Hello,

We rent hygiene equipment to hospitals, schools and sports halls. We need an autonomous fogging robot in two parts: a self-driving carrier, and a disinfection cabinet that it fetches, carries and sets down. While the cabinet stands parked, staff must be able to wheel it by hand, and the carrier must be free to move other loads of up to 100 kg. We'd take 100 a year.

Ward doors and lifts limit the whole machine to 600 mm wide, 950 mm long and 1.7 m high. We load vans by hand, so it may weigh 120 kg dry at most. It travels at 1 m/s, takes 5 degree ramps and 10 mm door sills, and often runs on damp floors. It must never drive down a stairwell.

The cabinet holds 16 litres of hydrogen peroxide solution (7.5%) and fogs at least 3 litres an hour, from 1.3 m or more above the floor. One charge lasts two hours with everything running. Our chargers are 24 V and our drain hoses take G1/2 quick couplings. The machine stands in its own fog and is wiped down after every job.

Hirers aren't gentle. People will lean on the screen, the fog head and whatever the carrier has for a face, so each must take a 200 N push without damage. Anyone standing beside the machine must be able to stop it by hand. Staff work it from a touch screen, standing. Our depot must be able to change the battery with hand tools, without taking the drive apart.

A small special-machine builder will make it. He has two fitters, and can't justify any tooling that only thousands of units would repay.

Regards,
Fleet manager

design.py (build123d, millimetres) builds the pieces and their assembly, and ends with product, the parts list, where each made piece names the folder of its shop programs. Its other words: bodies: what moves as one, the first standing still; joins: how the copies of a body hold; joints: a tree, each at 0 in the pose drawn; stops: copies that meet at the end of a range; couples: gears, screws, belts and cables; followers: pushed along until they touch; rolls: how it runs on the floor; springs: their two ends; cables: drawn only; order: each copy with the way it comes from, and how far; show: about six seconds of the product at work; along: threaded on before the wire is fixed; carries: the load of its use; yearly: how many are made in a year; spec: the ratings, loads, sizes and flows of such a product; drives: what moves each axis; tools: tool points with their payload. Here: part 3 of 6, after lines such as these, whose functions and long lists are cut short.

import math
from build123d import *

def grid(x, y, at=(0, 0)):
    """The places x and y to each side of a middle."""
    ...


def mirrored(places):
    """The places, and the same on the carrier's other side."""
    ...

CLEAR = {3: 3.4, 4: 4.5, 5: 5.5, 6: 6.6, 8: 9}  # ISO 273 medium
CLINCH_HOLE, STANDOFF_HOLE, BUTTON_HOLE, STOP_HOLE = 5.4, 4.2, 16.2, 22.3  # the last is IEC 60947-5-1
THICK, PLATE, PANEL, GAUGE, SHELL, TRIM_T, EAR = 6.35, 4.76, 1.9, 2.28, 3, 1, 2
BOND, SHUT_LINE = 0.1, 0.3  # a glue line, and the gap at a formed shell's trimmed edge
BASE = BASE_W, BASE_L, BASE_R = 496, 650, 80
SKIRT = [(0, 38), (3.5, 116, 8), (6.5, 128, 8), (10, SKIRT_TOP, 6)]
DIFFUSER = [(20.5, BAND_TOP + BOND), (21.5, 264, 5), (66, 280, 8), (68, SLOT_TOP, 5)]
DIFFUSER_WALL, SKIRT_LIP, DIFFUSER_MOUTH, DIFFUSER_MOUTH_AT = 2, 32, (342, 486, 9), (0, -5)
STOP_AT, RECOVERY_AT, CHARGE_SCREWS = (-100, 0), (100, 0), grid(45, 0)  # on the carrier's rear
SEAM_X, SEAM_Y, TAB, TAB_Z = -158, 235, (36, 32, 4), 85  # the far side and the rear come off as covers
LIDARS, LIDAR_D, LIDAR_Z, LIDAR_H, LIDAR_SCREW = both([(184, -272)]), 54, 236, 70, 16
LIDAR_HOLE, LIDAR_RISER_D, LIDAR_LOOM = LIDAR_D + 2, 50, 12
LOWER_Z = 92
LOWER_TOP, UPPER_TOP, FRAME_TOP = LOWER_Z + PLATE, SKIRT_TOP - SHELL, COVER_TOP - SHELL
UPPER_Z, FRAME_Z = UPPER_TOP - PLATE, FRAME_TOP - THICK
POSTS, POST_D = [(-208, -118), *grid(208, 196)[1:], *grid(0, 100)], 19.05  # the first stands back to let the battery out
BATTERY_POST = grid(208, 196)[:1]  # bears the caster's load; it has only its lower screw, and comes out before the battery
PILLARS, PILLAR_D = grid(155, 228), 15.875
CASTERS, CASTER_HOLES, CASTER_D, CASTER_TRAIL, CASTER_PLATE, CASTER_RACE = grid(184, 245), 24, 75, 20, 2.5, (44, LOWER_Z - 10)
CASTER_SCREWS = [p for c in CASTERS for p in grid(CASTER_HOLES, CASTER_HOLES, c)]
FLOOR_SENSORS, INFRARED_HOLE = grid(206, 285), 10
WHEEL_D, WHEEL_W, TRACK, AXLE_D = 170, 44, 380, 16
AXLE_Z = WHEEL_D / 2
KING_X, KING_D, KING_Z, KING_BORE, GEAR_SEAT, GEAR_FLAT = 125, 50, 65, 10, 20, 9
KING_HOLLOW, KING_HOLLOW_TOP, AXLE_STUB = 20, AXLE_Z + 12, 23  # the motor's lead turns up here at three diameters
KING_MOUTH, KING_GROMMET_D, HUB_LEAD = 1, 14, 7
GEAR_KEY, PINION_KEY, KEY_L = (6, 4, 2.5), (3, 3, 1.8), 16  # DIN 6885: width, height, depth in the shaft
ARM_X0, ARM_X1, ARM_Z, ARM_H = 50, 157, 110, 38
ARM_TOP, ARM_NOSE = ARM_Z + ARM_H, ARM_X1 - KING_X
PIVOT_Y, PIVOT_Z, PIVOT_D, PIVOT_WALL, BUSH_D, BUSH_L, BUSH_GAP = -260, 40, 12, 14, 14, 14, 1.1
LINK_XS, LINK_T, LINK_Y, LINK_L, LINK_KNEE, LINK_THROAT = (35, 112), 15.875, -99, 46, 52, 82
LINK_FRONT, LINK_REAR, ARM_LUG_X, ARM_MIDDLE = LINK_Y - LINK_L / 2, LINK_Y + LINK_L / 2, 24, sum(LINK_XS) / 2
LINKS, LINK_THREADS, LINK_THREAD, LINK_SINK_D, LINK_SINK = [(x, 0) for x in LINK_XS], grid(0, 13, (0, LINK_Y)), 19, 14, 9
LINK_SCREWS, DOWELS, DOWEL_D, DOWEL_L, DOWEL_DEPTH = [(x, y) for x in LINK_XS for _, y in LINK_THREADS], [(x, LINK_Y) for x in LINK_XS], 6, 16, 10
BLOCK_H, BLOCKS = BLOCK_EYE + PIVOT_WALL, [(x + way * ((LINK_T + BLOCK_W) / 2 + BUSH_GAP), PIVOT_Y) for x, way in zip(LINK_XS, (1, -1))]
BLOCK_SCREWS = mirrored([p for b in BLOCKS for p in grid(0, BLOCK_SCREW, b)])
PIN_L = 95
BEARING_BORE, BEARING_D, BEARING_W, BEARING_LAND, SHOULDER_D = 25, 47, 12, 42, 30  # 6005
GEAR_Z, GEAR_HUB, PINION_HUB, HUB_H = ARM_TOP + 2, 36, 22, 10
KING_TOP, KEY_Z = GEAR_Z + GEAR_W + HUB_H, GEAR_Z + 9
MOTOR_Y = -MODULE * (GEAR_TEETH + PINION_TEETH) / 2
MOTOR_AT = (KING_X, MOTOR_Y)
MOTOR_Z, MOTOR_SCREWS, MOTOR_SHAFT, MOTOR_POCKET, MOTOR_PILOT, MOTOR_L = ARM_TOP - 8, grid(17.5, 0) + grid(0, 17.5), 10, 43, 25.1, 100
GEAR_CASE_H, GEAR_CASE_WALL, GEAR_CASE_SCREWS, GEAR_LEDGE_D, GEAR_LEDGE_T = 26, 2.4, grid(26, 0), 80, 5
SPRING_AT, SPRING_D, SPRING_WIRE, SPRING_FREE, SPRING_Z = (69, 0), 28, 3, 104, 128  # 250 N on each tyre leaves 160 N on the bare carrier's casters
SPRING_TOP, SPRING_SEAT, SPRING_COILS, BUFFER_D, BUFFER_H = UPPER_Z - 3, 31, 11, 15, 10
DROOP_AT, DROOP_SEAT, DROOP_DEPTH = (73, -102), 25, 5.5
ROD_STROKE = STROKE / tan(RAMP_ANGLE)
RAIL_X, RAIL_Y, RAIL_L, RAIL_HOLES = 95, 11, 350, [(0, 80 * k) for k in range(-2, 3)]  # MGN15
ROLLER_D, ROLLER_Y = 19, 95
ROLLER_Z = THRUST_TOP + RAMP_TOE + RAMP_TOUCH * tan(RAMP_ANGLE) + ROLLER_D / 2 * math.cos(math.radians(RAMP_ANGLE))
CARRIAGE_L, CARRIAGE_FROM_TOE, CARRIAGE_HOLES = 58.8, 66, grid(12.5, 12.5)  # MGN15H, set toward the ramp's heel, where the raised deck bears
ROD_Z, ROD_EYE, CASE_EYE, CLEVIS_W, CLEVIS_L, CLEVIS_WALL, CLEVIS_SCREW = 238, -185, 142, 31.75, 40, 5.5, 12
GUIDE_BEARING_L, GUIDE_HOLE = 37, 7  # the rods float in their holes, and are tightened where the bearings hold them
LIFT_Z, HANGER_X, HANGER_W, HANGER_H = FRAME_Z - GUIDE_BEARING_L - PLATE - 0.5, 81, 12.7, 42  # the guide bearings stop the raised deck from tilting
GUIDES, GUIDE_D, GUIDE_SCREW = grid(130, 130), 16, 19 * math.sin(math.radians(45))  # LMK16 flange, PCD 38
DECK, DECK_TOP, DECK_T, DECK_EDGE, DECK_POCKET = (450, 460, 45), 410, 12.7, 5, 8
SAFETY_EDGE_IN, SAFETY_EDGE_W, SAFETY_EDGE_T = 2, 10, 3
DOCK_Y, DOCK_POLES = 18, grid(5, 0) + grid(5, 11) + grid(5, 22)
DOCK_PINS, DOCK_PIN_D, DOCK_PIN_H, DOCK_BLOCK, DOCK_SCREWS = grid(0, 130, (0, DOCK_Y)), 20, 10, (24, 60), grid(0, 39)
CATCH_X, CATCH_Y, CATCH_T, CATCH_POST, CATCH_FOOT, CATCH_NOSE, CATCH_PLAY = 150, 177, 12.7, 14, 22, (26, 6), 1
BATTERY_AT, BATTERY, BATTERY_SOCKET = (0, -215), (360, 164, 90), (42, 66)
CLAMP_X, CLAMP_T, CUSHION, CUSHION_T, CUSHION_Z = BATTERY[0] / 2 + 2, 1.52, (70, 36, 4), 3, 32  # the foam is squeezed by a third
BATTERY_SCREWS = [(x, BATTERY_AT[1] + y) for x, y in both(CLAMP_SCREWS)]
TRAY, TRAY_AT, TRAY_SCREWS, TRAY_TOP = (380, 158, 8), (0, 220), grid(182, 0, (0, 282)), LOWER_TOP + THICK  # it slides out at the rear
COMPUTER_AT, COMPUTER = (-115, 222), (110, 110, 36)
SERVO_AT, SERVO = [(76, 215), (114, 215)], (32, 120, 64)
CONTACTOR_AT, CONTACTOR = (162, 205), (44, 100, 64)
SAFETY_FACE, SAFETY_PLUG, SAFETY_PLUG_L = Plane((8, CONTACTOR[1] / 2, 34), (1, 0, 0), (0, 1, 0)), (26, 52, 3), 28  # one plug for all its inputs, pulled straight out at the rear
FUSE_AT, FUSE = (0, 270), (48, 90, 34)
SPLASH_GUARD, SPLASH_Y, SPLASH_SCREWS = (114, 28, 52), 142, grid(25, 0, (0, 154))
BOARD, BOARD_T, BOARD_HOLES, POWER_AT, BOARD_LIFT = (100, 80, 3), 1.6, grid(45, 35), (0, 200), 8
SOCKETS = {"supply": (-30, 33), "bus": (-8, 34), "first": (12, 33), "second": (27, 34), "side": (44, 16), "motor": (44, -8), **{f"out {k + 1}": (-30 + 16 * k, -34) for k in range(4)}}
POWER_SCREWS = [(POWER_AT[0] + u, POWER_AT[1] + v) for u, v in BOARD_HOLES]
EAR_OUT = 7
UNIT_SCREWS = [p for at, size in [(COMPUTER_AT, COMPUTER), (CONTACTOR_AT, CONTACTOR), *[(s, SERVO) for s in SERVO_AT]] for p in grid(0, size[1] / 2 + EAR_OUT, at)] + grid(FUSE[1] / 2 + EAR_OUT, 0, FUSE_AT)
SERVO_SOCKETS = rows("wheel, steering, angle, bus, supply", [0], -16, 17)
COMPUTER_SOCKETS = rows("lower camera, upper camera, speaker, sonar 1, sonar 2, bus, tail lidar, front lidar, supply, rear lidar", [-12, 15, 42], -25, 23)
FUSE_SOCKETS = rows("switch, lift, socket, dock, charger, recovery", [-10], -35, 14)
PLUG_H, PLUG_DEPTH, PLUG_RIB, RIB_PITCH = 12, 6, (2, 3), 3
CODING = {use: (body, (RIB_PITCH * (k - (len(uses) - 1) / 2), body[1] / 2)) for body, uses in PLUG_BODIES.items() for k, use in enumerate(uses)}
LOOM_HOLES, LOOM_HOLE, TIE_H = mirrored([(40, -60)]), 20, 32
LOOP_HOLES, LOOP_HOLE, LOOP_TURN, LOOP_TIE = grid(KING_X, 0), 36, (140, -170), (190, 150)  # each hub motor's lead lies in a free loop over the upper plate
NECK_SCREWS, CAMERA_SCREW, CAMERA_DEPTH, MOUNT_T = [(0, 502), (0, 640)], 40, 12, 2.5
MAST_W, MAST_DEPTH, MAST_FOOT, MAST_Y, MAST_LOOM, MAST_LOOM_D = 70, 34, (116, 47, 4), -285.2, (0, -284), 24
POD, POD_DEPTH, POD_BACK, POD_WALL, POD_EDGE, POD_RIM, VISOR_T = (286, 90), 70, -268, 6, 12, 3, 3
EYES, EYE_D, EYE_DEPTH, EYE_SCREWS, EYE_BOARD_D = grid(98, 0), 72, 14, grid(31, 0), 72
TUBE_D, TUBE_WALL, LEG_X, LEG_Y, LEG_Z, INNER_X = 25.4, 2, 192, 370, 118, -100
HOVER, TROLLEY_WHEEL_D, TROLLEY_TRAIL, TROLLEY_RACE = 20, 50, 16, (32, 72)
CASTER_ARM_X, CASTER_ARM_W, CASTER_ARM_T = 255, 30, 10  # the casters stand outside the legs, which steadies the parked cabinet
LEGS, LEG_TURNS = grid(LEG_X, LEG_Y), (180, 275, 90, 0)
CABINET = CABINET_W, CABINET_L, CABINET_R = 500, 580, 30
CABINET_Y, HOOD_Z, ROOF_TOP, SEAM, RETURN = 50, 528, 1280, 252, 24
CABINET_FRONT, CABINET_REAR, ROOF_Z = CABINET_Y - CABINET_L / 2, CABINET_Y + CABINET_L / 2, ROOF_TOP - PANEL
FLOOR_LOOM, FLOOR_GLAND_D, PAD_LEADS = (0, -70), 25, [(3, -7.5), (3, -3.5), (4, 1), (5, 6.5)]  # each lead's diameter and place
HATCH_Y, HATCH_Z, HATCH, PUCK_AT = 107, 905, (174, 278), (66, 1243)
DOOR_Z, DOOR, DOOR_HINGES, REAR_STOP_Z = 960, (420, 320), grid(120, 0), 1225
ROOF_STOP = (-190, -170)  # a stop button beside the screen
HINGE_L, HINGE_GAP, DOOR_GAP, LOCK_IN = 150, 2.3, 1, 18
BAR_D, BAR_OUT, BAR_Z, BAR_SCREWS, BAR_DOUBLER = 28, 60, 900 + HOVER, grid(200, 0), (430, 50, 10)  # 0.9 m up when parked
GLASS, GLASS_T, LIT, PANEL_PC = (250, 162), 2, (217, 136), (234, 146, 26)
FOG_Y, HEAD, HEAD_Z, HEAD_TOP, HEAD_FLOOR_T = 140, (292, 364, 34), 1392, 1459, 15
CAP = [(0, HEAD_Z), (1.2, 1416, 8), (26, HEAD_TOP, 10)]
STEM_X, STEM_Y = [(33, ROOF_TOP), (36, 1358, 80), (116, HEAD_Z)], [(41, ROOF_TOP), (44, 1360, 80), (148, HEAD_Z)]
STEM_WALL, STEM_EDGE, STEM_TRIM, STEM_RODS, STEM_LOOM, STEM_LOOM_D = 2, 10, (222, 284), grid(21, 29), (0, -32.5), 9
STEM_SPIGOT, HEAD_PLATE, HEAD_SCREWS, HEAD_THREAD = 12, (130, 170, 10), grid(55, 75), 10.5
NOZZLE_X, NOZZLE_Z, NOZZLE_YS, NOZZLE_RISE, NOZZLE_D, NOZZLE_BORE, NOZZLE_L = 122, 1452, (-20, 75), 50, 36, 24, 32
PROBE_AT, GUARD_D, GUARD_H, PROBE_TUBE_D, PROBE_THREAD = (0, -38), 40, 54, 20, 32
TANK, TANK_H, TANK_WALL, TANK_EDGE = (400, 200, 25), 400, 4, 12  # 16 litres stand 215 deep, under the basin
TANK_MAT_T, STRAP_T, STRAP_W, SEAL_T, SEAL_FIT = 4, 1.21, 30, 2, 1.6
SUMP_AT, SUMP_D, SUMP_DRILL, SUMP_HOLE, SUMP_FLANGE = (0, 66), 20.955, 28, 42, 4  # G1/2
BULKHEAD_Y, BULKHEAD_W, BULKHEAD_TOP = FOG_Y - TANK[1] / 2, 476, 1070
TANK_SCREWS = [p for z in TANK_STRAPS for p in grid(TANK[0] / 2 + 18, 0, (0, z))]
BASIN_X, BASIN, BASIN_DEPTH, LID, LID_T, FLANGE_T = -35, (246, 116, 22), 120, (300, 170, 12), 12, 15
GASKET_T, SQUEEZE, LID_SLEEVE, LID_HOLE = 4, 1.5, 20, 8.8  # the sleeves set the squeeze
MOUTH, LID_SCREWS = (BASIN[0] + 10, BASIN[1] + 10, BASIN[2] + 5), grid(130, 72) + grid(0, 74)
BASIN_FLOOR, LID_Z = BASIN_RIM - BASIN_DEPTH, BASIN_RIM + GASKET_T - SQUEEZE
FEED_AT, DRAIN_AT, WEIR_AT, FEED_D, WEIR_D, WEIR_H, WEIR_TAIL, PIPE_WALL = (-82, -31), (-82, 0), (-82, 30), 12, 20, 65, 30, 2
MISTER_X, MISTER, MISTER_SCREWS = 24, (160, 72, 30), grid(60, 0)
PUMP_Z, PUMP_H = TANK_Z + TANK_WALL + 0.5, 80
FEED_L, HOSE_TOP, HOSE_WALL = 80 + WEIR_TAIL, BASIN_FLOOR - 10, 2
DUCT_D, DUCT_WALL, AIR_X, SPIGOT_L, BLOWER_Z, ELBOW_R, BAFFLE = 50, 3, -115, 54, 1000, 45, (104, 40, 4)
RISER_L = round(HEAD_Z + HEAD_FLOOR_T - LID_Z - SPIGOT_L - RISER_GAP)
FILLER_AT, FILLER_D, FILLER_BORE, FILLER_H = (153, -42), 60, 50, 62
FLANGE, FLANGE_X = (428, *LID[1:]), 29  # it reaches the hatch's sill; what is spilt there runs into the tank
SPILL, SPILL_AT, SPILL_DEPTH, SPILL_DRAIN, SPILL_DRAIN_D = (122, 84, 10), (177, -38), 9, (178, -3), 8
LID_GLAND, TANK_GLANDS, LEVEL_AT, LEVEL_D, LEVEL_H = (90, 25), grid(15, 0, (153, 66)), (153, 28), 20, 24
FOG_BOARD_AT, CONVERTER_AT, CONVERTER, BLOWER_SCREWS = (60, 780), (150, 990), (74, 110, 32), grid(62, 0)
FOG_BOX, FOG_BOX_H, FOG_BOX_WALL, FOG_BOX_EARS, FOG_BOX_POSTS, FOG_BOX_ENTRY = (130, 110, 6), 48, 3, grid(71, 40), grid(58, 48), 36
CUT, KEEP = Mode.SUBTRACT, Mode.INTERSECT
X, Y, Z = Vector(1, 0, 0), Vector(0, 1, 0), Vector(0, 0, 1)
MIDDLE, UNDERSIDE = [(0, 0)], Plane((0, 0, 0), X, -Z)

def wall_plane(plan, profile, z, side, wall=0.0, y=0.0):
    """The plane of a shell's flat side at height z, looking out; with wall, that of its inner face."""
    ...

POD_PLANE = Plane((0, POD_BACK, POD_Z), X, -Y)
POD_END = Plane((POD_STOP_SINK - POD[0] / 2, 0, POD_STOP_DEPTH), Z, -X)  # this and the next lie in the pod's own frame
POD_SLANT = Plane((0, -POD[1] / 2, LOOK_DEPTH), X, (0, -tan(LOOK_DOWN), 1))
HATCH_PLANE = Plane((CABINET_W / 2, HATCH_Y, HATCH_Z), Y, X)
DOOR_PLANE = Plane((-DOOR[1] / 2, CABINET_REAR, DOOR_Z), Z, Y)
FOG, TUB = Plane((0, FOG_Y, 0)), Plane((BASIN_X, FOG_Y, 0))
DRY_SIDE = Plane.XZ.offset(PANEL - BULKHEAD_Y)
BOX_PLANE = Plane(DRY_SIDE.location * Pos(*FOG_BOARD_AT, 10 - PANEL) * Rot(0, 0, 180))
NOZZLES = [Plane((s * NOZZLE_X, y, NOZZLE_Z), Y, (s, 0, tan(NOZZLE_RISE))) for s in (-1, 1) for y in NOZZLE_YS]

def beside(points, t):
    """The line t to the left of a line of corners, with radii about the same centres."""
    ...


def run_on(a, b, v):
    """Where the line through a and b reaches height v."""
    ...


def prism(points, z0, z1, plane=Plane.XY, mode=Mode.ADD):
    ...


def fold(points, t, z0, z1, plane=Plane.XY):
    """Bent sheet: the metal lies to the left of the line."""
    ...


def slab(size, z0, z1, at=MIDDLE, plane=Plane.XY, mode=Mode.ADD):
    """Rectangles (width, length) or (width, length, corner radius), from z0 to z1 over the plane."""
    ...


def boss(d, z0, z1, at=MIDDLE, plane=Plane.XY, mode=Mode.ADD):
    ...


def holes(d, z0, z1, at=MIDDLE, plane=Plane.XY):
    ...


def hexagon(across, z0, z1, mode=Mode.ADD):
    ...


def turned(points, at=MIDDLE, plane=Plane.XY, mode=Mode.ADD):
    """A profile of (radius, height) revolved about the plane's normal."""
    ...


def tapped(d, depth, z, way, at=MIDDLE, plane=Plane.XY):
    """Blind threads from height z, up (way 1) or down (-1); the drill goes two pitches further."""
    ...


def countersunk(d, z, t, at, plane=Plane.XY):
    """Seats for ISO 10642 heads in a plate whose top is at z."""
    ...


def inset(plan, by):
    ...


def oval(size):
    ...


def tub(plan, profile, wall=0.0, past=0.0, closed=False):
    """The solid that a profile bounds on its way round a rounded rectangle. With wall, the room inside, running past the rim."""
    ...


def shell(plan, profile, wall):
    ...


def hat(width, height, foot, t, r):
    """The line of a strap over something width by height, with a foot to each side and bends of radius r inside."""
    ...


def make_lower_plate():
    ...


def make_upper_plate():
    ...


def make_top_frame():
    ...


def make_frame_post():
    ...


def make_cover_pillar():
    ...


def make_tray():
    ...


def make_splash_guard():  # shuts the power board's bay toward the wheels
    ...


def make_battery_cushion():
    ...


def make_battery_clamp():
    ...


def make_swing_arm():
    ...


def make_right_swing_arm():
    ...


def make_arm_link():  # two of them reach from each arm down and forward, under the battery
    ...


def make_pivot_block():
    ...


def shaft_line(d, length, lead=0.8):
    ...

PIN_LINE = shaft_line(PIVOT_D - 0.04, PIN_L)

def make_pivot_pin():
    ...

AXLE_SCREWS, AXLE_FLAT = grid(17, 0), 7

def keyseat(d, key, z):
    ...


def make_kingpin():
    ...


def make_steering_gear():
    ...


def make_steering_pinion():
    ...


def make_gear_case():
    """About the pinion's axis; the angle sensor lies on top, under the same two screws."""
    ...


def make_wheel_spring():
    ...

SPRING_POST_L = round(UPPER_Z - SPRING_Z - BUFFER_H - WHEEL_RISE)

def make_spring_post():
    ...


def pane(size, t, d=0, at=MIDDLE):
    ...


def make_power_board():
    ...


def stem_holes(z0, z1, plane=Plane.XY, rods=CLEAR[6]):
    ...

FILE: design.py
# Fog head, about the riser's axis

def stem_body(wall=0.0, past=0.0):
    """A square trumpet; with wall, the room inside it."""
    with BuildPart() as body:
        for flank, plane, mode in ((STEM_X, Plane.XZ, Mode.ADD), (STEM_Y, Plane.YZ, KEEP)):
            half = beside([(0, ROOF_TOP), *flank], wall)[1:]
            half[-1] = run_on(*half[-2:], HEAD_Z + 12)
            prism(half + [(-u, *rest) for u, *rest in half[::-1]], -300, 300, plane, mode)
        fillet([e for e in body.edges() if min(abs(e.center().X), abs(e.center().Y)) > 1], STEM_EDGE - wall)
        fillet(body.faces().sort_by(Axis.Z)[0].edges(), 4 - wall)
        split(bisect_by=Plane.XY.offset(HEAD_Z - SHUT_LINE + past), keep=Keep.BOTTOM)
    return body.part


def make_stem():
    with BuildPart() as stem:
        add(stem_body())
        add(stem_body(STEM_WALL, 1), mode=CUT)
        slab(STEM_TRIM, ROOF_TOP, HEAD_Z, mode=KEEP)
        stem_holes(ROOF_TOP, ROOF_TOP + STEM_WALL + 1, rods=STEM_SPIGOT + 0.5)
    return stem.part


STEM_SPACER_L = HEAD_Z - PLATE - ROOF_TOP
STEM_SPACER_LINE = [(STEM_SPIGOT / 2 - 0.3, 0), (STEM_SPIGOT / 2, 0.3), (STEM_SPIGOT / 2, STEM_WALL), (PILLAR_D / 2, STEM_WALL), (PILLAR_D / 2, STEM_SPACER_L)]


def make_stem_spacer():  # its spigot passes the stem's floor, so the screw clamps metal only
    with BuildPart() as post:
        turned([(0, 0), *STEM_SPACER_LINE, (0, STEM_SPACER_L)])
        tapped(6, 15, 0, 1)
        tapped(6, 15, STEM_SPACER_L, -1)
    return post.part


def make_head_plate():
    with BuildPart() as plate:
        slab(HEAD_PLATE, 0, PLATE)
        holes(DUCT_D + 2, 0, PLATE)
        holes(STEM_LOOM_D, 0, PLATE, [PROBE_AT])
        holes(CLEAR[5], 0, PLATE, HEAD_SCREWS)
        countersunk(6, PLATE, PLATE, STEM_RODS)
    return plate.part


def make_head_floor():
    with BuildPart() as floor:
        slab(inset(HEAD, SHELL + 0.9), 0, HEAD_FLOOR_T)
        holes(DUCT_D + 0.2, 0, HEAD_FLOOR_T)
        holes(8, 0, HEAD_FLOOR_T, [PROBE_AT])
        tapped(5, HEAD_THREAD, 0, 1, HEAD_SCREWS)  # blind, so that the wet face stays tight
    return floor.part


def make_head_cap():
    with BuildPart() as cap:
        shell(HEAD, CAP, SHELL)
        holes(12.5, HEAD_TOP - SHELL - 1, HEAD_TOP, [PROBE_AT])
        for plane in NOZZLES:
            holes(NOZZLE_D, -NOZZLE_L / 2 - 2, 10, plane=plane)
    return cap.part


NOZZLE_LINE = [(r, z - NOZZLE_L / 2) for r, z in shaft_line(NOZZLE_D - 0.2, NOZZLE_L)]
NOZZLE_THROAT = [(NOZZLE_BORE / 2, -NOZZLE_L / 2), (NOZZLE_BORE / 2, NOZZLE_L / 2 - 10), (NOZZLE_BORE / 2 + 3, NOZZLE_L / 2)]


def make_outlet():
    with BuildPart() as outlet:
        turned([*NOZZLE_LINE, *NOZZLE_THROAT[::-1]])
    return outlet.part


def pipe(d, wall, length):
    with BuildPart() as tube:
        boss(d, 0, length)
        holes(d - 2 * wall, 0, length)
    return tube.part


PROBE_TUBE_L = HEAD_TOP - SHELL - HEAD_Z - HEAD_FLOOR_T - SEAL_FIT


def make_probe_tube():  # takes the probe's lead through the fog
    with BuildPart() as tube:
        boss(PROBE_TUBE_D, 0, PROBE_TUBE_L)
        holes(11, 0, PROBE_TUBE_L)
        holes(12, PROBE_TUBE_L - PROBE_THREAD, PROBE_TUBE_L)  # M12 x 1
    return tube.part


def make_probe_guard():
    with BuildPart() as guard:
        boss(GUARD_D, 0, GUARD_H)
        holes(GUARD_D - 6, 3, GUARD_H)
        holes(12.5, 0, 3)
        for plane in (Plane((0, 0, 0), (-s, 1, 0), (1, s, 0)) for s in (1, -1)):
            slab((16, 30, 4), -GUARD_D, GUARD_D, [(0, GUARD_H - 4)], plane, CUT)
            slab((16, 16, 4), -GUARD_D, GUARD_D, [(0, 15)], plane, CUT)
    return guard.part


RISER_LINE = [(DUCT_D / 2 - 2, 0), (DUCT_D / 2, 6)]  # leads it into the sleeve


def make_riser():
    bore = DUCT_D / 2 - DUCT_WALL
    with BuildPart() as riser:
        turned([(bore, 0), *RISER_LINE, (DUCT_D / 2, RISER_L), (bore, RISER_L)])
    return riser.part


# Tank and fog unit

def tank_body(wall=0.0):
    beads = [p for z in (60, 170, 280) for p in ((0, z - 18, 8), (6, z - 8, 8), (6, z + 8, 8), (0, z + 18, 8))]
    return tub(TANK, [(0, 0, TANK_EDGE), *beads, (0, TANK_H, TANK_EDGE)], wall, closed=True)


TANK_PORTS = [(FILLER_BORE, [FILLER_AT]), (SPILL_DRAIN_D, [SPILL_DRAIN]), (12, TANK_GLANDS), (LEVEL_D, [LEVEL_AT])]  # in the flange, M12 x 1.5 and M20 x 1.5


def make_tank():
    with BuildPart() as tank:
        add(tank_body())
        add(tank_body(TANK_WALL), mode=CUT)
        top = (TANK_H - TANK_WALL - 1, TANK_H)
        slab(MOUTH, *top, [(BASIN_X, 0)], mode=CUT)
        for d, at in TANK_PORTS:
            holes(d, *top, at)
        holes(SUMP_DRILL, 0, TANK_WALL + 1, [SUMP_AT])
    return tank.part


def make_tank_mat():
    return pane((368, 184, 9), TANK_MAT_T, SUMP_HOLE, [SUMP_AT])


def make_tank_flange():
    with BuildPart() as flange:
        slab(FLANGE, 0, FLANGE_T, [(FLANGE_X, 0)])
        slab(MOUTH, 0, FLANGE_T, [(BASIN_X, 0)], mode=CUT)
        slab(SPILL, FLANGE_T - SPILL_DEPTH, FLANGE_T, [SPILL_AT], mode=CUT)
        holes(5, 0, FLANGE_T, LID_SCREWS, Plane((BASIN_X, 0, 0)))
        for d, at in TANK_PORTS:
            holes(d, 0, FLANGE_T, at)
    return flange.part


def make_gasket():
    with BuildPart() as gasket:
        slab(LID, 0, GASKET_T)
        slab(MOUTH, 0, GASKET_T, mode=CUT)
        holes(LID_HOLE, 0, GASKET_T, LID_SCREWS)
    return gasket.part


FILLER_LINE = [(33, 0), (33, FILLER_H - 24), (FILLER_D / 2 - 2, FILLER_H - 24), (FILLER_D / 2 - 2, FILLER_H - 18), (FILLER_D / 2, FILLER_H - 18), (FILLER_D / 2, FILLER_H - 2), (FILLER_D / 2 - 2, FILLER_H)]


def make_filler_neck():  # M60 x 3
    with BuildPart() as neck:
        turned([(FILLER_BORE / 2, 0), *FILLER_LINE, (FILLER_BORE / 2, FILLER_H)])
    return neck.part


def basin_body(wall=0.0, brim=50):
    """The basin under its flange, whose top is at z = 0; with wall, the room in it and over the flange."""
    return tub(BASIN, [(-brim - wall, 10), (-brim - wall, -SHELL), (0, -SHELL, 3), (6, -BASIN_DEPTH - SHELL, 9)], wall)


def make_basin():
    with BuildPart() as basin:
        add(basin_body(0, 45))
        add(basin_body(SHELL), mode=CUT)
        slab(LID, -2 * BASIN_DEPTH, 5, mode=KEEP)
        holes(LID_HOLE, -SHELL, 0, LID_SCREWS)
        for d, at in BASIN_HOLES:
            holes(d, -BASIN_DEPTH - SHELL, 1 - BASIN_DEPTH, at)
    return basin.part


MISTER_HOLES = [(MISTER_X + u, v) for u, v in MISTER_SCREWS]
BASIN_HOLES = [(FEED_D, [FEED_AT]), (12.2, [DRAIN_AT]), (WEIR_D, [WEIR_AT]), (4.2, MISTER_HOLES)]


def make_basin_lid():
    with BuildPart() as lid:
        slab(LID, 0, LID_T)
        holes(DUCT_D + 0.2, 0, LID_T, [(-BASIN_X, 0), (AIR_X - BASIN_X, 0)])
        holes(LID_HOLE, 0, LID_T, LID_SCREWS)
        holes(12, 0, LID_T, [LID_GLAND])  # M12 x 1.5
    return lid.part


def make_baffle():
    with BuildPart() as baffle:
        slab((BAFFLE[2], BAFFLE[0]), -BAFFLE[1], 0)
    return baffle.part


def make_lid_spigot():
    return pipe(DUCT_D, DUCT_WALL, SPIGOT_L)


def make_feed_pipe():
    return pipe(FEED_D, PIPE_WALL, FEED_L)


def make_overflow_pipe():
    return pipe(WEIR_D, PIPE_WALL, WEIR_H + WEIR_TAIL)


def make_tank_strap():
    with BuildPart() as strap:
        fold(hat(TANK[0] + 1, TANK[1], 27, STRAP_T, 1.5), STRAP_T, -STRAP_W / 2, STRAP_W / 2)
        holes(5, -STRAP_T - 1, 1, grid(TANK_SCREWS[1][0], 0), Plane.XZ)
    return strap.part


# Standard parts

KEY = {3: 2, 4: 2.5, 5: 3, 6: 4, 8: 5}


def shank(d, length):
    return [(0, -length), (0.4 * d, -length), (d / 2, 0.1 * d - length)]


def button(d, length):  # ISO 7380
    r, h = {3: 2.85, 4: 3.8, 5: 4.75, 6: 5.25, 8: 7}[d], 0.55 * d
    with BuildPart() as screw:
        turned([*shank(d, length), (d / 2, 0), (r, 0), (r, 0.15 * h), (0.85 * r, 0.45 * h), (0.42 * r, h), (0, h)])
        hexagon(KEY[d] - 0.4, h / 3, h, CUT)
    return screw.part


def cap_screw(d, length):  # ISO 4762
    r = {3: 2.75, 4: 3.5, 5: 4.25, 6: 5, 8: 6.5}[d]
    with BuildPart() as screw:
        turned([*shank(d, length), (d / 2, 0), (r, 0), (r, d), (0, d)])
        hexagon(0.75 * d, d / 2, d, CUT)
    return screw.part


def flat_screw(d, length):  # ISO 10642
    with BuildPart() as screw:
        turned([*shank(d, length), (d / 2, -0.62 * d), (1.12 * d, 0), (0, 0)])
        hexagon(KEY[d], -0.4 * d, 0, CUT)
    return screw.part


def set_screw(d, length):  # ISO 4026
    with BuildPart() as screw:
        turned([*shank(d, length), (d / 2, 0), (0, 0)])
        hexagon(d / 2, -d / 2, 0, CUT)
    return screw.part


def tapping_screw(d, length):
    with BuildPart() as screw:
        turned([(0, -length), (0.3, -length), (d / 2, 0.8 * d - length), (d / 2, 0), (0.95 * d, 0), (0.95 * d, d / 2), (0.6 * d, 0.8 * d), (0, 0.8 * d)])
    return screw.part


def dowel(d, length):  # ISO 2338
    with BuildPart() as pin:
        turned([(0, 0), *shaft_line(d, length, 0.1 * d), (0, length)])
    return pin.part


def nut(d, across, height):
    with BuildPart() as piece:
        hexagon(across, 0, height)
        holes(d, 0, height)
    return piece.part


def stack(*steps, bore=0):
    """A round part of steps (diameter, from, to)."""
    with BuildPart() as piece:
        for step in steps:
            boss(*step)
        if bore:
            holes(bore, -200, 200)
    return piece.part


def spacer(d, across, length, stud):
    with BuildPart() as piece:
        hexagon(across, 0, length)
        boss(d, -stud, 0)
        holes(d, length - 2 * d, length)
    return piece.part


def grommet(t, d=LOOM_HOLE):
    return stack((d + 3, -1.5, 0), (d, 0, t), (d + 3, t, t + 1.5), bore=d - 4)


def sleeve_grommet(d, length):
    return stack((d + 3, -1.5, 0), (d, 0, length), bore=d - 2)


# Bought units

def caster_top(race, z, stem):
    with BuildPart() as top:
        for step in ((16, z - 8, z - 6.1), (10, z - 6.1, z), (race, z, z + 7.5)):
            boss(*step)
        if stem:
            hexagon(17, z + 6.5, LEG_Z - CASTER_ARM_T - HOVER)
            boss(10, z + 6.5, LEG_Z - CASTER_ARM_T - HOVER + 15)
        else:
            slab((60, 60, 6), LOWER_Z - CASTER_PLATE, LOWER_Z)
            holes(CLEAR[6], z, LOWER_Z, grid(CASTER_HOLES, CASTER_HOLES))
    return top.part


def caster_fork(race, z, d, width, trail, pedal=False):
    with BuildPart() as fork:
        prism([(-race / 4, z - 3), (race / 4, z - 3), (trail + 8, d / 2 + 8), (trail + 8, d / 2 - 7, 6), (trail - 6, d / 2 - 7, 6)], -width / 2 - 2.5, width / 2 + 2.5, Plane.XZ)
        slab((200, width + 0.4), 0, z, mode=CUT)
        boss(race, z - 6, z)
        if pedal:
            slab((24, width, 3), z - 6, z - 4, [(race / 2 + 9, 0)])
        holes(10.1, z - 6, z)
        boss(6, -width / 2 - 4, width / 2 + 4, [(trail, d / 2)], Plane.XZ)
    return fork.part


def caster_wheel(d, width, trail):
    w = width / 2
    with BuildPart() as wheel:
        half = [(3.05, w), (7, w), (8, w - 3), (d / 2 - 9, w - 3), (d / 2 - 8, w), (d / 2, w, 6)]
        turned(half + [(r, -h, *rest) for r, h, *rest in half[::-1]], [(trail, d / 2)], Plane.XZ)
    return wheel.part


AXLE_REACH = TRACK / 2 - KING_X

def hub_stator():
    end, shoulder = -AXLE_REACH - AXLE_STUB, KING_D / 2 - AXLE_REACH
    with BuildPart() as stator:
        for step in ((AXLE_D - 0.03, end, 17), (22, shoulder, 0), (110, -12, 12), (30, -12.9, 12.9)):
            boss(*step)
        slab((AXLE_D, 2), end, shoulder - 2, [(0, -AXLE_FLAT - 1)], mode=CUT)
        prism([(-4, end), (-4, shoulder - 2), (4, shoulder - 2), (5, shoulder - 9), (9, shoulder - 16), (9, end)], -4, 4, Plane.YZ, CUT)  # the lead leaves the hollow axle by a groove
    return stator.part


def hub_rotor():
    with BuildPart() as rotor:
        turned([(11.03, -20), (65, -20), (65, 20), (0, 20), (0, 18), (8.02, 18), (8.02, 13), (56, 13), (56, -13), (11.03, -13)])
    return rotor.part


def hub_tyre():
    with BuildPart() as tyre:
        turned([(65, -WHEEL_W / 2), (WHEEL_D / 2, -WHEEL_W / 2, 19), (WHEEL_D / 2, WHEEL_W / 2, 19), (65, WHEEL_W / 2)])
    return tyre.part


def steering_motor():
    with BuildPart() as motor:
        for step in ((42, -46, 0), (41, -84, -46), (38, -MOTOR_L, -84), (25, 0, 2)):
            boss(*step)
        holes(MOTOR_SHAFT + 0.02, -12, 2)
        holes(4, -8, 0, MOTOR_SCREWS)
    return motor.part


def steering_shaft():
    with BuildPart() as shaft:
        boss(MOTOR_SHAFT - 0.02, -12, KING_TOP - MOTOR_Z)
        keyseat(MOTOR_SHAFT, PINION_KEY, KEY_Z - MOTOR_Z)
    return shaft.part


def parallel_key(key):
    return pane(oval((key[0], KEY_L)), key[1])


def angle_sensor():
    with BuildPart() as sensor:
        slab((62, 12, 4), 0, EAR)
        boss(28, 0, 9)
        holes(CLEAR[3], 0, EAR, GEAR_CASE_SCREWS)
    return sensor.part


def rail():  # MGN15
    with BuildPart() as piece:
        slab((15, RAIL_L), 0, 10)
        slab((3, RAIL_L), 6, 8.5, grid(7.5, 0), mode=CUT)
        holes(3.5, 0, 10, RAIL_HOLES)
        holes(6, 5.5, 10, RAIL_HOLES)
    return piece.part


def carriage():  # MGN15H
    with BuildPart() as piece:
        slab((32, CARRIAGE_L), 4, 16)
        slab((15.1, CARRIAGE_L), 4, 10.03, mode=CUT)
        slab((3, CARRIAGE_L), 6.03, 8.47, grid(7.53, 0))
        holes(3, 12, 16, CARRIAGE_HOLES)
    return piece.part


def push_rod_case():
    along = Plane((0, 0, ROD_Z), X, Y)
    with BuildPart() as case:
        boss(32, -72, 86, plane=along)
        boss(34, 8, 86, [(37, 0)], along)
        slab((76, 40, 12), 86, CASE_EYE - 22, [(18, 0)], along)
        boss(20, 100, CASE_EYE + 10, plane=along)
        holes(20.05, -72, ROD_STROKE, plane=along)
        holes(8.1, -20, 20, [(CASE_EYE, ROD_Z)], Plane.YZ)
    return case.part


def push_rod():
    with BuildPart() as rod:
        boss(20, ROD_EYE - 10, 0, plane=Plane((0, 0, ROD_Z), X, Y))
        holes(8.1, -20, 20, [(ROD_EYE, ROD_Z)], Plane.YZ)
    return rod.part


def guide_bearing():  # LMK16
    with BuildPart() as bearing:
        slab((37, 37, 5), -6, 0)
        boss(28, -GUIDE_BEARING_L, 0)
        holes(GUIDE_D, -GUIDE_BEARING_L, 0)
        holes(CLEAR[4], -6, 0, grid(GUIDE_SCREW, GUIDE_SCREW))
    return bearing.part


def safety_edge():
    with BuildPart() as ribbon:
        slab(inset(DECK, SAFETY_EDGE_IN), -SAFETY_EDGE_T, 0)
        slab(inset(DECK, SAFETY_EDGE_IN + SAFETY_EDGE_W), -SAFETY_EDGE_T, 0, mode=CUT)
    return ribbon.part


def dock_block(z0, z1, ear, screw, pins=0):
    with BuildPart() as block:
        slab((*DOCK_BLOCK, 4), z0, z1)
        slab((DOCK_BLOCK[0], 92, 4), ear, ear + 3)
        holes(CLEAR[screw], ear, ear + 3, DOCK_SCREWS)
        if pins:
            boss(5, z1, z1 + pins, DOCK_POLES)
    return block.part


def use_of(socket):
    return next(word for word in socket.split() if word in CODING)


def cased_unit(size, sockets=()):
    """A boxed unit with two ears and coded sockets on its top."""
    w, l, h = size
    with BuildPart() as unit:
        slab((w, l, 3), 0, h)
        slab((20, l + 4 * EAR_OUT, 3), 0, EAR)
        holes(CLEAR[4], 0, EAR, grid(0, l / 2 + EAR_OUT))
        for socket in sockets:
            (body, rib), mouth = CODING[use_of(socket)], Plane((*sockets[socket], h))
            slab(body, -PLUG_DEPTH, 0, plane=mouth, mode=CUT)
            slab(PLUG_RIB, -PLUG_DEPTH, 0, [rib], mouth, CUT)
    return unit.part


def plug(use):
    (w, l), rib = CODING[use]
    with BuildPart() as piece:
        slab((w + 0.06, l), -PLUG_DEPTH, PLUG_H)
        slab(PLUG_RIB, -PLUG_DEPTH, 4, [rib])
    return piece.part


def safety_controller():
    with BuildPart() as controller:
        add(cased_unit(CONTACTOR))
        slab(inset(SAFETY_PLUG, 2), -PLUG_DEPTH, 0, plane=SAFETY_FACE, mode=CUT)
        slab(PLUG_RIB, -PLUG_DEPTH, 0, [(2 - SAFETY_PLUG[0] / 2, 0)], SAFETY_FACE, CUT)
    return controller.part


def safety_plug():
    with BuildPart() as piece:
        slab(SAFETY_PLUG, 0, SAFETY_PLUG_L)
        slab(inset(SAFETY_PLUG, 1.97), -PLUG_DEPTH, 0)
        slab(PLUG_RIB, -PLUG_DEPTH, 0, [(2 - SAFETY_PLUG[0] / 2, 0)])
        slab((18, 30, 3), SAFETY_PLUG_L, SAFETY_PLUG_L + 3)
    return piece.part


def battery():
    with BuildPart() as pack:
        slab((*BATTERY[:2], 6), 0, BATTERY[2])
        fillet(pack.edges().group_by(Axis.Z)[-1], 3)
        slab((22, 12), -BATTERY[0] / 2 - 17, 0, [BATTERY_SOCKET], Plane.YZ)  # XT90 socket with its angled plug
    return pack.part


def lidar():
    r = LIDAR_D / 2
    with BuildPart() as scanner:
        turned([(0, 0), (r, 0), (r, 40), (r - 2, 42), (r - 1, 62), (r, 63), (r, LIDAR_H, 3), (0, LIDAR_H)])
        holes(4, 0, 11, grid(LIDAR_SCREW, 0))
    return scanner.part


def infrared_sensor():
    return stack((14, -6, 0), (INFRARED_HOLE - 2 * BOND, 0, 4))


def panel_part(head, d, depth):
    """A part for a round panel hole: its head's profile, and a threaded body behind the panel."""
    with BuildPart() as piece:
        turned([(0, -depth), (d / 2 - 1, -depth), (d / 2 - 1, -14), (d / 2, -14), (d / 2, 0), *head, (0, head[-1][1])])
    return piece.part


def charge_contacts():
    with BuildPart() as block:
        slab((110, 40, 6), 0, 9)
        slab((36, 26, 3), 9, 10, grid(24, 0))
        holes(4, 0, 8, CHARGE_SCREWS)
    return block.part


def camera():
    with BuildPart() as module:
        slab((90, 18, 3), -2, 0)
        slab((66, 16, 3), 0, CAMERA_DEPTH - 3)
        boss(8, 0, CAMERA_DEPTH - 0.5, grid(25, 0) + MIDDLE)
        holes(3.2, -2, 0, grid(CAMERA_SCREW, 0))
    return module.part


def hinge_leaf(moving):
    way, knuckles = (1, (-30, 30)) if moving else (-1, (-60, 0, 60))
    with BuildPart() as leaf:
        slab((HINGE_L, 18), -PANEL - 1.5, -PANEL, [(0, way * (HINGE_GAP + 9))])
        slab((29.8, HINGE_GAP), -PANEL - 1.5, 0, [(u, way * HINGE_GAP / 2) for u in knuckles])
        for u in knuckles:
            boss(4, u - 14.9, u + 14.9, plane=Plane.YZ)
        boss(2.1 if moving else 2, -60, 60, plane=Plane.YZ, mode=CUT if moving else Mode.ADD)
    return leaf.part


def lock_plug():
    with BuildPart() as piece:
        boss(10, -14.1, 2)
        boss(13, 2, 3)
        slab((7, 7), -16, -14.1)
        slab((1.5, 7), -4, 3, mode=CUT)
        holes(4, -16, -7)
    return piece.part


def lock_cam():
    with BuildPart() as cam:
        slab((14, LOCK_IN + 18, 3), -16.1, -14.1, [(0, LOCK_IN / 2 + 1)])
        slab((14, 7, 3), -14.1, -PANEL, [(0, LOCK_IN + 6.5)])
        slab((7.1, 7.1), -17, -14, mode=CUT)
    return cam.part


def panel_computer():
    with BuildPart() as unit:
        slab((*GLASS, 6), -GLASS_T, 0)
        slab((*PANEL_PC[:2], 6), -GLASS_T - PANEL_PC[2], -GLASS_T)
        slab(LIT, -GLASS_T, 0, mode=CUT)
    return unit.part


def blower():
    with BuildPart() as fan:
        boss(100, 0, 44)
        slab((140, 18, 4), 0, EAR)
        boss(DUCT_D, -32, 0)
        holes(94, 3, 41)
        holes(DUCT_D - 5, -32, 3)
        boss(36, 14, 41)
        slab(oval((5, 44)), 40, 44, grid(23, 0) + grid(31, 0) + grid(39, 0), mode=CUT)
        slab(oval((34, 5)), 40, 44, grid(0, 23) + grid(0, 31) + grid(0, 39), mode=CUT)
        holes(CLEAR[4], 0, EAR, BLOWER_SCREWS)
    return fan.part


def push_bar():
    with BuildPart() as bar:
        boss(BAR_D, -220, 220, [(0, BAR_OUT)], Plane.YZ)
        boss(20, 0, BAR_OUT, BAR_SCREWS)
        holes(8, 0, 16, BAR_SCREWS)
    return bar.part


def floor_gland():
    with BuildPart() as gland:
        boss(FLOOR_GLAND_D, -9, 0)
        hexagon(30, 0, 5)
        boss(29, 5, 26)
        for d, x in PAD_LEADS:
            holes(d, -9, 26, [(x, 0)])
    return gland.part


def box_entry(socket):
    """The place on the fog box's wall where the lead from that socket leaves, looking out."""
    u, v = SOCKETS[socket]
    if socket == "side":
        return Plane((FOG_BOX[0] / 2, v, FOG_BOX_ENTRY), Y, X)
    return Plane((u, math.copysign(FOG_BOX[1] / 2, v), FOG_BOX_ENTRY), X, Y * v)


def fog_box():
    with BuildPart() as case:
        slab(FOG_BOX, 0, FOG_BOX_H)
        slab((2 * FOG_BOX_EARS[-1][0] + 12, 92, 4), 0, FOG_BOX_WALL)
        slab(inset(FOG_BOX, FOG_BOX_WALL), FOG_BOX_WALL, FOG_BOX_H, mode=CUT)
        boss(10, 0, FOG_BOX_H, FOG_BOX_POSTS)
        boss(7, 0, BOARD_LIFT, BOARD_HOLES)
        holes(4, FOG_BOX_H - 9, FOG_BOX_H, FOG_BOX_POSTS)
        holes(3, BOARD_LIFT - 6, BOARD_LIFT, BOARD_HOLES)
        holes(CLEAR[3], 0, FOG_BOX_WALL, FOG_BOX_EARS)
        for socket in [name for name in SOCKETS if name != "motor"]:
            boss(13, 0, 4, plane=box_entry(socket))
            holes({"bus": 8, "supply": 4}.get(socket, 3), -FOG_BOX_WALL, 4, plane=box_entry(socket))
    return case.part


def air_elbow():
    start = (AIR_X, FOG_Y, LID_Z + 24)
    with BuildPart() as hose:
        with BuildLine() as path:
            FilletPolyline(start, (AIR_X, FOG_Y, BLOWER_Z), (AIR_X, BULKHEAD_Y + 6, BLOWER_Z), radius=ELBOW_R)
        with BuildSketch(Plane(start)):
            Circle(DUCT_D / 2 + 4)
            Circle(DUCT_D / 2, mode=CUT)
        sweep(path=path.wire())
    return hose.part


def hose_clip(d):
    with BuildPart() as clip:
        boss(d + 1.6, -4.5, 4.5)
        slab((d / 6, d / 3, 1), -4.5, 4.5, [(0.58 * d, 0)])
        holes(d, -5, 5)
    return clip.part


def tie_mount():
    with BuildPart() as mount:
        slab((19, 19, 2), 0, 2)
        boss(4, 0, TIE_H)
        boss(10.6, -2.4, 2.4, [(0, TIE_H)], Plane.XZ)
        holes(8.2, -3, 3, [(0, TIE_H)], Plane.XZ)  # the tie is pulled tight on its lead
    return mount.part


def mist_maker():
    with BuildPart() as unit:
        slab((*MISTER[:2], 8), 0, MISTER[2])
        holes(20, MISTER[2] - 4, MISTER[2], [p for u in range(-60, 61, 30) for p in grid(0, 16, (u, 0))])
        holes(4, 0, 9, MISTER_SCREWS)
    return unit.part


def pump():
    with BuildPart() as unit:
        turned([(0, 0), (20, 0), (20, PUMP_H - 20, 6), (FEED_D / 2, PUMP_H - 20), (FEED_D / 2, PUMP_H), (4, PUMP_H), (4, 3), (0, 3)])
        holes(7, -21, 21, [(0, 7)], Plane.YZ)
    return unit.part


def filler_cap():
    with BuildPart() as cap:
        turned([(1, 0), (FILLER_D / 2, 0), (FILLER_D / 2, -16), (34, -16), (34, 4, 3), (1, 4)])
    return cap.part


# Places

def on(plane, at=MIDDLE, z=0.0):
    return [plane.location * Pos(u, v, z) for u, v in at]


def behind(plane, at=MIDDLE, z=0.0):
    return [p * Rot(180, 0, 0) for p in on(plane, at, z)]


def up(at, z):
    return on(Plane.XY, at, z)


def down(at, z):
    return behind(Plane.XY, at, z)


def within(frames, places):
    return [f * p for f in frames for p in places]


def each(places, piece):
    return [place * piece for place in places]


SIDES = [Location(), Rot(0, 0, 180)]
CASTER_PLACES = [Pos(x, y) * Rot(0, 0, 90) for x, y in CASTERS]
LEG_PLACES = [Pos(x, y, HOVER) * Rot(0, 0, turn) for (x, y), turn in zip(grid(CASTER_ARM_X, LEG_Y), LEG_TURNS)]
KINGPINS = within(SIDES, [Pos(KING_X, 0)])
MOTORS, PIVOTS = within([Pos(0, MOTOR_Y)], KINGPINS), within([Pos(0, PIVOT_Y, PIVOT_Z)], SIDES)
HUBS = within(SIDES, on(Plane.YZ, [(0, AXLE_Z)], TRACK / 2))
BEARINGS = within(KINGPINS, [Pos(0, 0, z) for z in (ARM_Z, ARM_TOP - BEARING_W)])
ROLLERS = within(SIDES, on(Plane.YZ, grid(ROLLER_Y, 0, (0, ROLLER_Z)), HANGER_X + HANGER_W / 2))
CATCHES = [Pos(x, DOCK_Y + y, FRAME_TOP) * Rot(0, 0, 180 * (y > 0)) for x, y in grid(CATCH_X, CATCH_Y)]
FUSE_PLACE = Pos(*FUSE_AT, TRAY_TOP) * Rot(0, 0, 90)
SOCKETED = {"Servo drive-1": (Pos(*SERVO_AT[0], TRAY_TOP), SERVO, SERVO_SOCKETS), "Servo drive-2": (Pos(*SERVO_AT[1], TRAY_TOP), SERVO, SERVO_SOCKETS), "Fuse block-1": (FUSE_PLACE, FUSE, FUSE_SOCKETS),
            "Computer-1": (Pos(*COMPUTER_AT, TRAY_TOP), COMPUTER, COMPUTER_SOCKETS)}
PLUGS = {(host, name): place * Pos(*at, size[2]) for host, (place, size, sockets) in SOCKETED.items() for name, at in sockets.items()}
PLUGGED = {use: {key: place for key, place in PLUGS.items() if use_of(key[1]) == use} for use in CODING}
SAFETY_SOCKET = Plane(Pos(*CONTACTOR_AT, TRAY_TOP) * SAFETY_FACE.location)
LED_Z = 297
*LED_BARS, REAR_BARS = [wall_plane(BASE, DIFFUSER, LED_Z, side, DIFFUSER_WALL) for side in (-Y, X, -X, Y)]
POD_STOP, LOOK_PLANE = (Plane(POD_PLANE.location * plane.location) for plane in (POD_END, POD_SLANT))
EYE_PLACES = on(POD_PLANE, EYES, POD_DEPTH - VISOR_T)
HINGES = on(HATCH_PLANE) + on(DOOR_PLANE, DOOR_HINGES)
LOCKS = on(HATCH_PLANE, [(0, HATCH[1] - LOCK_IN)]) + on(DOOR_PLANE, [(0, DOOR[1] - LOCK_IN)])
DOOR_STOPS = [p for plane, (w, h) in ((HATCH_PLANE, HATCH), (DOOR_PLANE, DOOR)) for p in behind(plane, grid(w / 2 + 4, 0, (0, h / 2)), -PANEL)]
CABINET_SIDES = [Plane((s * CABINET_W / 2, CABINET_Y, 0), Y * s, X * s) for s in (-1, 1)]
REAR_STOP = Plane((0, CABINET_REAR, REAR_STOP_Z), X, Y)
CLAMPS = within([Pos(*BATTERY_AT, LOWER_TOP)], SIDES)
TABS = [behind(wall_plane(BASE, SKIRT, TAB_Z, side, SHELL + BOND), [(u, 0)])[0] for side, u in ((-Y, SEAM_X + 10), (X, SEAM_Y - 10), (-X, -SEAM_Y + 9))]
TIES = (up(mirrored([LOOP_TIE]), UPPER_TOP) + down([(21, -40), (21, 60)], UPPER_Z) + down([(-8, 195)], FRAME_Z)
        + on(DRY_SIDE, [(CONVERTER_AT[0], 780), (-60, 800), (30, 1055), (AIR_X, 900)]) + down([(ROOF_STOP[0], 0)], ROOF_Z))
SMALL_CLIPS = within(on(TUB, [FEED_AT], HOSE_TOP - 10) + on(TUB, [FEED_AT], PUMP_Z + PUMP_H - 9) + on(TUB, [WEIR_AT], HOSE_TOP - 10), [Rot(0, 0, 180)])

if __name__ == "__main__":
    clinch_nut = stack((CLINCH_HOLE, -0.9, 0), (7.9, 0, 2), bore=4)
    assembly = Compound(children=[
        Pos(0, 0, LOWER_Z) * make_lower_plate(),  # Lower plate-1
        Pos(0, 0, UPPER_Z) * make_upper_plate(),  # Upper plate-1
        Pos(0, 0, FRAME_Z) * make_top_frame(),  # Top frame-1
        *each(up(POSTS + BATTERY_POST, LOWER_TOP), make_frame_post()),  # Frame post
        *each(down(POSTS + BATTERY_POST, LOWER_Z) + up(POSTS, UPPER_TOP), button(8, 20)),  # Post screw
        *each(up(PILLARS, UPPER_TOP), make_cover_pillar()),  # Cover pillar
        *each(down(PILLARS, UPPER_Z), button(5, 16)),  # Pillar screw
        *each(up(PILLARS, FRAME_TOP), flat_screw(5, 16)),  # Frame screw
        *each(CASTER_PLACES, caster_top(*CASTER_RACE, False)),  # Caster plate
        *each(CASTER_PLACES, caster_fork(*CASTER_RACE, CASTER_D, 24, CASTER_TRAIL)),  # Caster fork
        *each(CASTER_PLACES, caster_wheel(CASTER_D, 24, CASTER_TRAIL)),  # Caster wheel
        *each(up(CASTER_SCREWS, LOWER_TOP), flat_screw(6, 16)),  # Caster screw
        *each(down(CASTER_SCREWS, LOWER_Z - CASTER_PLATE), nut(6, 10, 7)),  # Caster nut
        *each(up(FLOOR_SENSORS, LOWER_Z), infrared_sensor()),  # Floor sensor
        Location() * make_swing_arm(),  # Swing arm-1
        Location() * make_right_swing_arm(),  # Right swing arm-1
        *each(up(mirrored(LINKS), 0), make_arm_link()),  # Arm link
        *each(up(mirrored(DOWELS), ARM_Z - DOWEL_L / 2), dowel(DOWEL_D, DOWEL_L)),  # Link dowel
        *each(up(mirrored(LINK_SCREWS), ARM_TOP - LINK_SINK), cap_screw(8, 45)),  # Link screw
        *each(down(mirrored(BLOCKS), LOWER_Z), make_pivot_block()),  # Pivot block
        *each(up(BLOCK_SCREWS, LOWER_TOP), flat_screw(6, 16)),  # Block screw
        *each(within(PIVOTS, on(Plane.YZ, z=ARM_MIDDLE - PIN_L / 2)), make_pivot_pin()),  # Pivot pin
        *each(down(mirrored(BLOCKS), PIVOT_Z - PIN_LINE[1][0] - 8), set_screw(6, 8)),  # Pivot set screw
        *each(within(PIVOTS, on(Plane.YZ, z=LINK_XS[0] + LINK_T / 2) + behind(Plane.YZ, z=LINK_XS[1] - LINK_T / 2)), stack((BUSH_D, -BUSH_L, 0), (20, 0, 1), bore=PIVOT_D + 0.02)),  # Pivot bush
        *each(KINGPINS, make_kingpin()),  # Kingpin
        *each(within(KINGPINS, up(MIDDLE, KING_TOP)), stack((KING_BORE, -12, 10), (KING_GROMMET_D, 0, 4), bore=HUB_LEAD)),  # Kingpin grommet
        *each(BEARINGS, stack((BEARING_D, 0, BEARING_W), bore=32.1)),  # Bearing outer ring
        *each(BEARINGS, stack((32, 0, BEARING_W), bore=BEARING_BORE)),  # Bearing inner ring
        *each(within(KINGPINS, up(MIDDLE, GEAR_Z)), make_steering_gear()),  # Steering gear
        *each(within(KINGPINS, on(Plane.YZ, [(0, KEY_Z)], GEAR_SEAT / 2 - GEAR_KEY[2])), parallel_key(GEAR_KEY)),  # Gear key
        *each(within(KINGPINS, behind(Plane.YZ, [(0, KING_TOP - HUB_H / 2)], -GEAR_FLAT - 8)), set_screw(6, 8)),  # Gear set screw
        *each(within(MOTORS, up(MIDDLE, GEAR_Z)), make_steering_pinion()),  # Steering pinion
        *each(within(MOTORS, on(Plane.YZ, [(0, KEY_Z)], MOTOR_SHAFT / 2 - PINION_KEY[2])), parallel_key(PINION_KEY)),  # Pinion key
        *each(within(MOTORS, behind(Plane.YZ, [(0, KING_TOP - HUB_H / 2)], -MOTOR_SHAFT / 2 - 6)), set_screw(5, 6)),  # Pinion set screw
        *each(within(MOTORS, up(MIDDLE, MOTOR_Z)), steering_motor()),  # Steering motor
        *each(within(MOTORS, up(MIDDLE, MOTOR_Z)), steering_shaft()),  # Steering shaft
        *each(within(MOTORS, up(MIDDLE, KING_TOP)), stack((6, 0, 3))),  # Angle magnet
        *each(within(MOTORS, up(MOTOR_SCREWS, ARM_TOP - 4)), cap_screw(4, 10)),  # Motor screw
        *each(up(mirrored([MOTOR_AT]), ARM_TOP), make_gear_case()),  # Gear case
        *each(up(mirrored([MOTOR_AT]), ARM_TOP + GEAR_CASE_H), angle_sensor()),  # Angle sensor
        *each(within(MOTORS, up(GEAR_CASE_SCREWS, ARM_TOP + GEAR_CASE_H + EAR)), cap_screw(3, 35)),  # Gear case screw
        *each(HUBS, hub_stator()),  # Hub stator
        *each(HUBS, hub_rotor()),  # Hub rotor
        *each(HUBS, hub_tyre()),  # Tyre
        *each(within(within(SIDES, [Pos(KING_X, 0)]), down(AXLE_SCREWS, AXLE_Z - AXLE_FLAT - 12)), set_screw(8, 12)),  # Axle set screw
        *each(up(mirrored([SPRING_AT]), SPRING_Z), make_wheel_spring()),  # Wheel spring
        *each(down(mirrored([SPRING_AT]), UPPER_Z), make_spring_post()),  # Spring post
        *each(up(mirrored([SPRING_AT]), UPPER_TOP), button(6, 16)),  # Spring post screw
        *each(up(mirrored([DROOP_AT]), LOWER_TOP) + down(mirrored([SPRING_AT]), UPPER_Z - SPRING_POST_L), stack((4, -4.5, 0), (BUFFER_D, 0, BUFFER_H))),  # Buffer
        Pos(*BATTERY_AT, LOWER_TOP) * battery(),  # Battery-1
        *each(CLAMPS, make_battery_clamp()),  # Battery clamp
        *each(within(CLAMPS, on(Plane.YZ, [(0, CUSHION_Z)], -CLAMP_X)), make_battery_cushion()),  # Battery cushion
        *each(up(BATTERY_SCREWS, LOWER_TOP + CLAMP_T), button(4, 6)),  # Battery screw
        Pos(0, 0, LOWER_TOP) * make_tray(),  # Tray-1
        *each(up(TRAY_SCREWS, TRAY_TOP), button(4, 12)),  # Tray screw
        Pos(*COMPUTER_AT, TRAY_TOP) * cased_unit(COMPUTER, COMPUTER_SOCKETS),  # Computer-1
        *each(up(SERVO_AT, TRAY_TOP), cased_unit(SERVO, SERVO_SOCKETS)),  # Servo drive
        Pos(*CONTACTOR_AT, TRAY_TOP) * safety_controller(),  # Safety contactor-1
        FUSE_PLACE * cased_unit(FUSE, FUSE_SOCKETS),  # Fuse block-1
        *each(up(UNIT_SCREWS, TRAY_TOP + EAR), button(4, 8)),  # Unit screw
        *each(PLUGGED["supply"].values(), plug("supply")),  # Power plug
        *each(PLUGGED["switch"].values(), plug("switch")),  # Power plug B
        *each(PLUGGED["socket"].values(), plug("socket")),  # Power plug C
        *each(PLUGGED["charger"].values(), plug("charger")),  # Power plug D
        *each(PLUGGED["dock"].values(), plug("dock")),  # Power plug E
        *each(PLUGGED["wheel"].values(), plug("wheel")),  # Motor plug
        *each(PLUGGED["steering"].values(), plug("steering")),  # Motor plug B
        *each(PLUGGED["lift"].values(), plug("lift")),  # Motor plug C
        *each(PLUGGED["recovery"].values(), plug("recovery")),  # Motor plug D
        *each(PLUGGED["angle"].values(), plug("angle")),  # Signal plug
        *each(PLUGGED["bus"].values(), plug("bus")),  # Signal plug B
        *each(PLUGGED["camera"].values(), plug("camera")),  # Signal plug C
        *each(PLUGGED["sonar"].values(), plug("sonar")),  # Signal plug D
        *each(PLUGGED["lidar"].values(), plug("lidar")),  # Signal plug E
        *each(PLUGGED["speaker"].values(), plug("speaker")),  # Signal plug F
        SAFETY_SOCKET.location * safety_plug(),  # Safety plug-1
        Pos(0, 0, TRAY_TOP) * make_splash_guard(),  # Splash guard-1
        *each(up(SPLASH_SCREWS, TRAY_TOP + PANEL), button(3, 8)),  # Splash guard screw
        Pos(*POWER_AT, TRAY_TOP + BOARD_LIFT) * make_power_board(),  # Power board-1
        *each(up(POWER_SCREWS, TRAY_TOP), spacer(3, 5.5, BOARD_LIFT, 4.5)),  # Board spacer
        *each(up(POWER_SCREWS, TRAY_TOP + BOARD_LIFT + BOARD_T) + on(BOX_PLANE, BOARD_HOLES, BOARD_LIFT + BOARD_T), button(3, 6)),  # Board screw
        *each(up(LOOM_HOLES, UPPER_Z), grommet(PLATE)),  # Plate grommet
        *each(up(LOOP_HOLES, UPPER_Z), grommet(PLATE, LOOP_HOLE)),  # Loop grommet
        *each(up(LIDARS, UPPER_Z), sleeve_grommet(LIDAR_LOOM, 5)),  # Lidar grommet
        *each(up([MAST_LOOM], FRAME_Z), sleeve_grommet(MAST_LOOM_D, 13)),  # Neck grommet
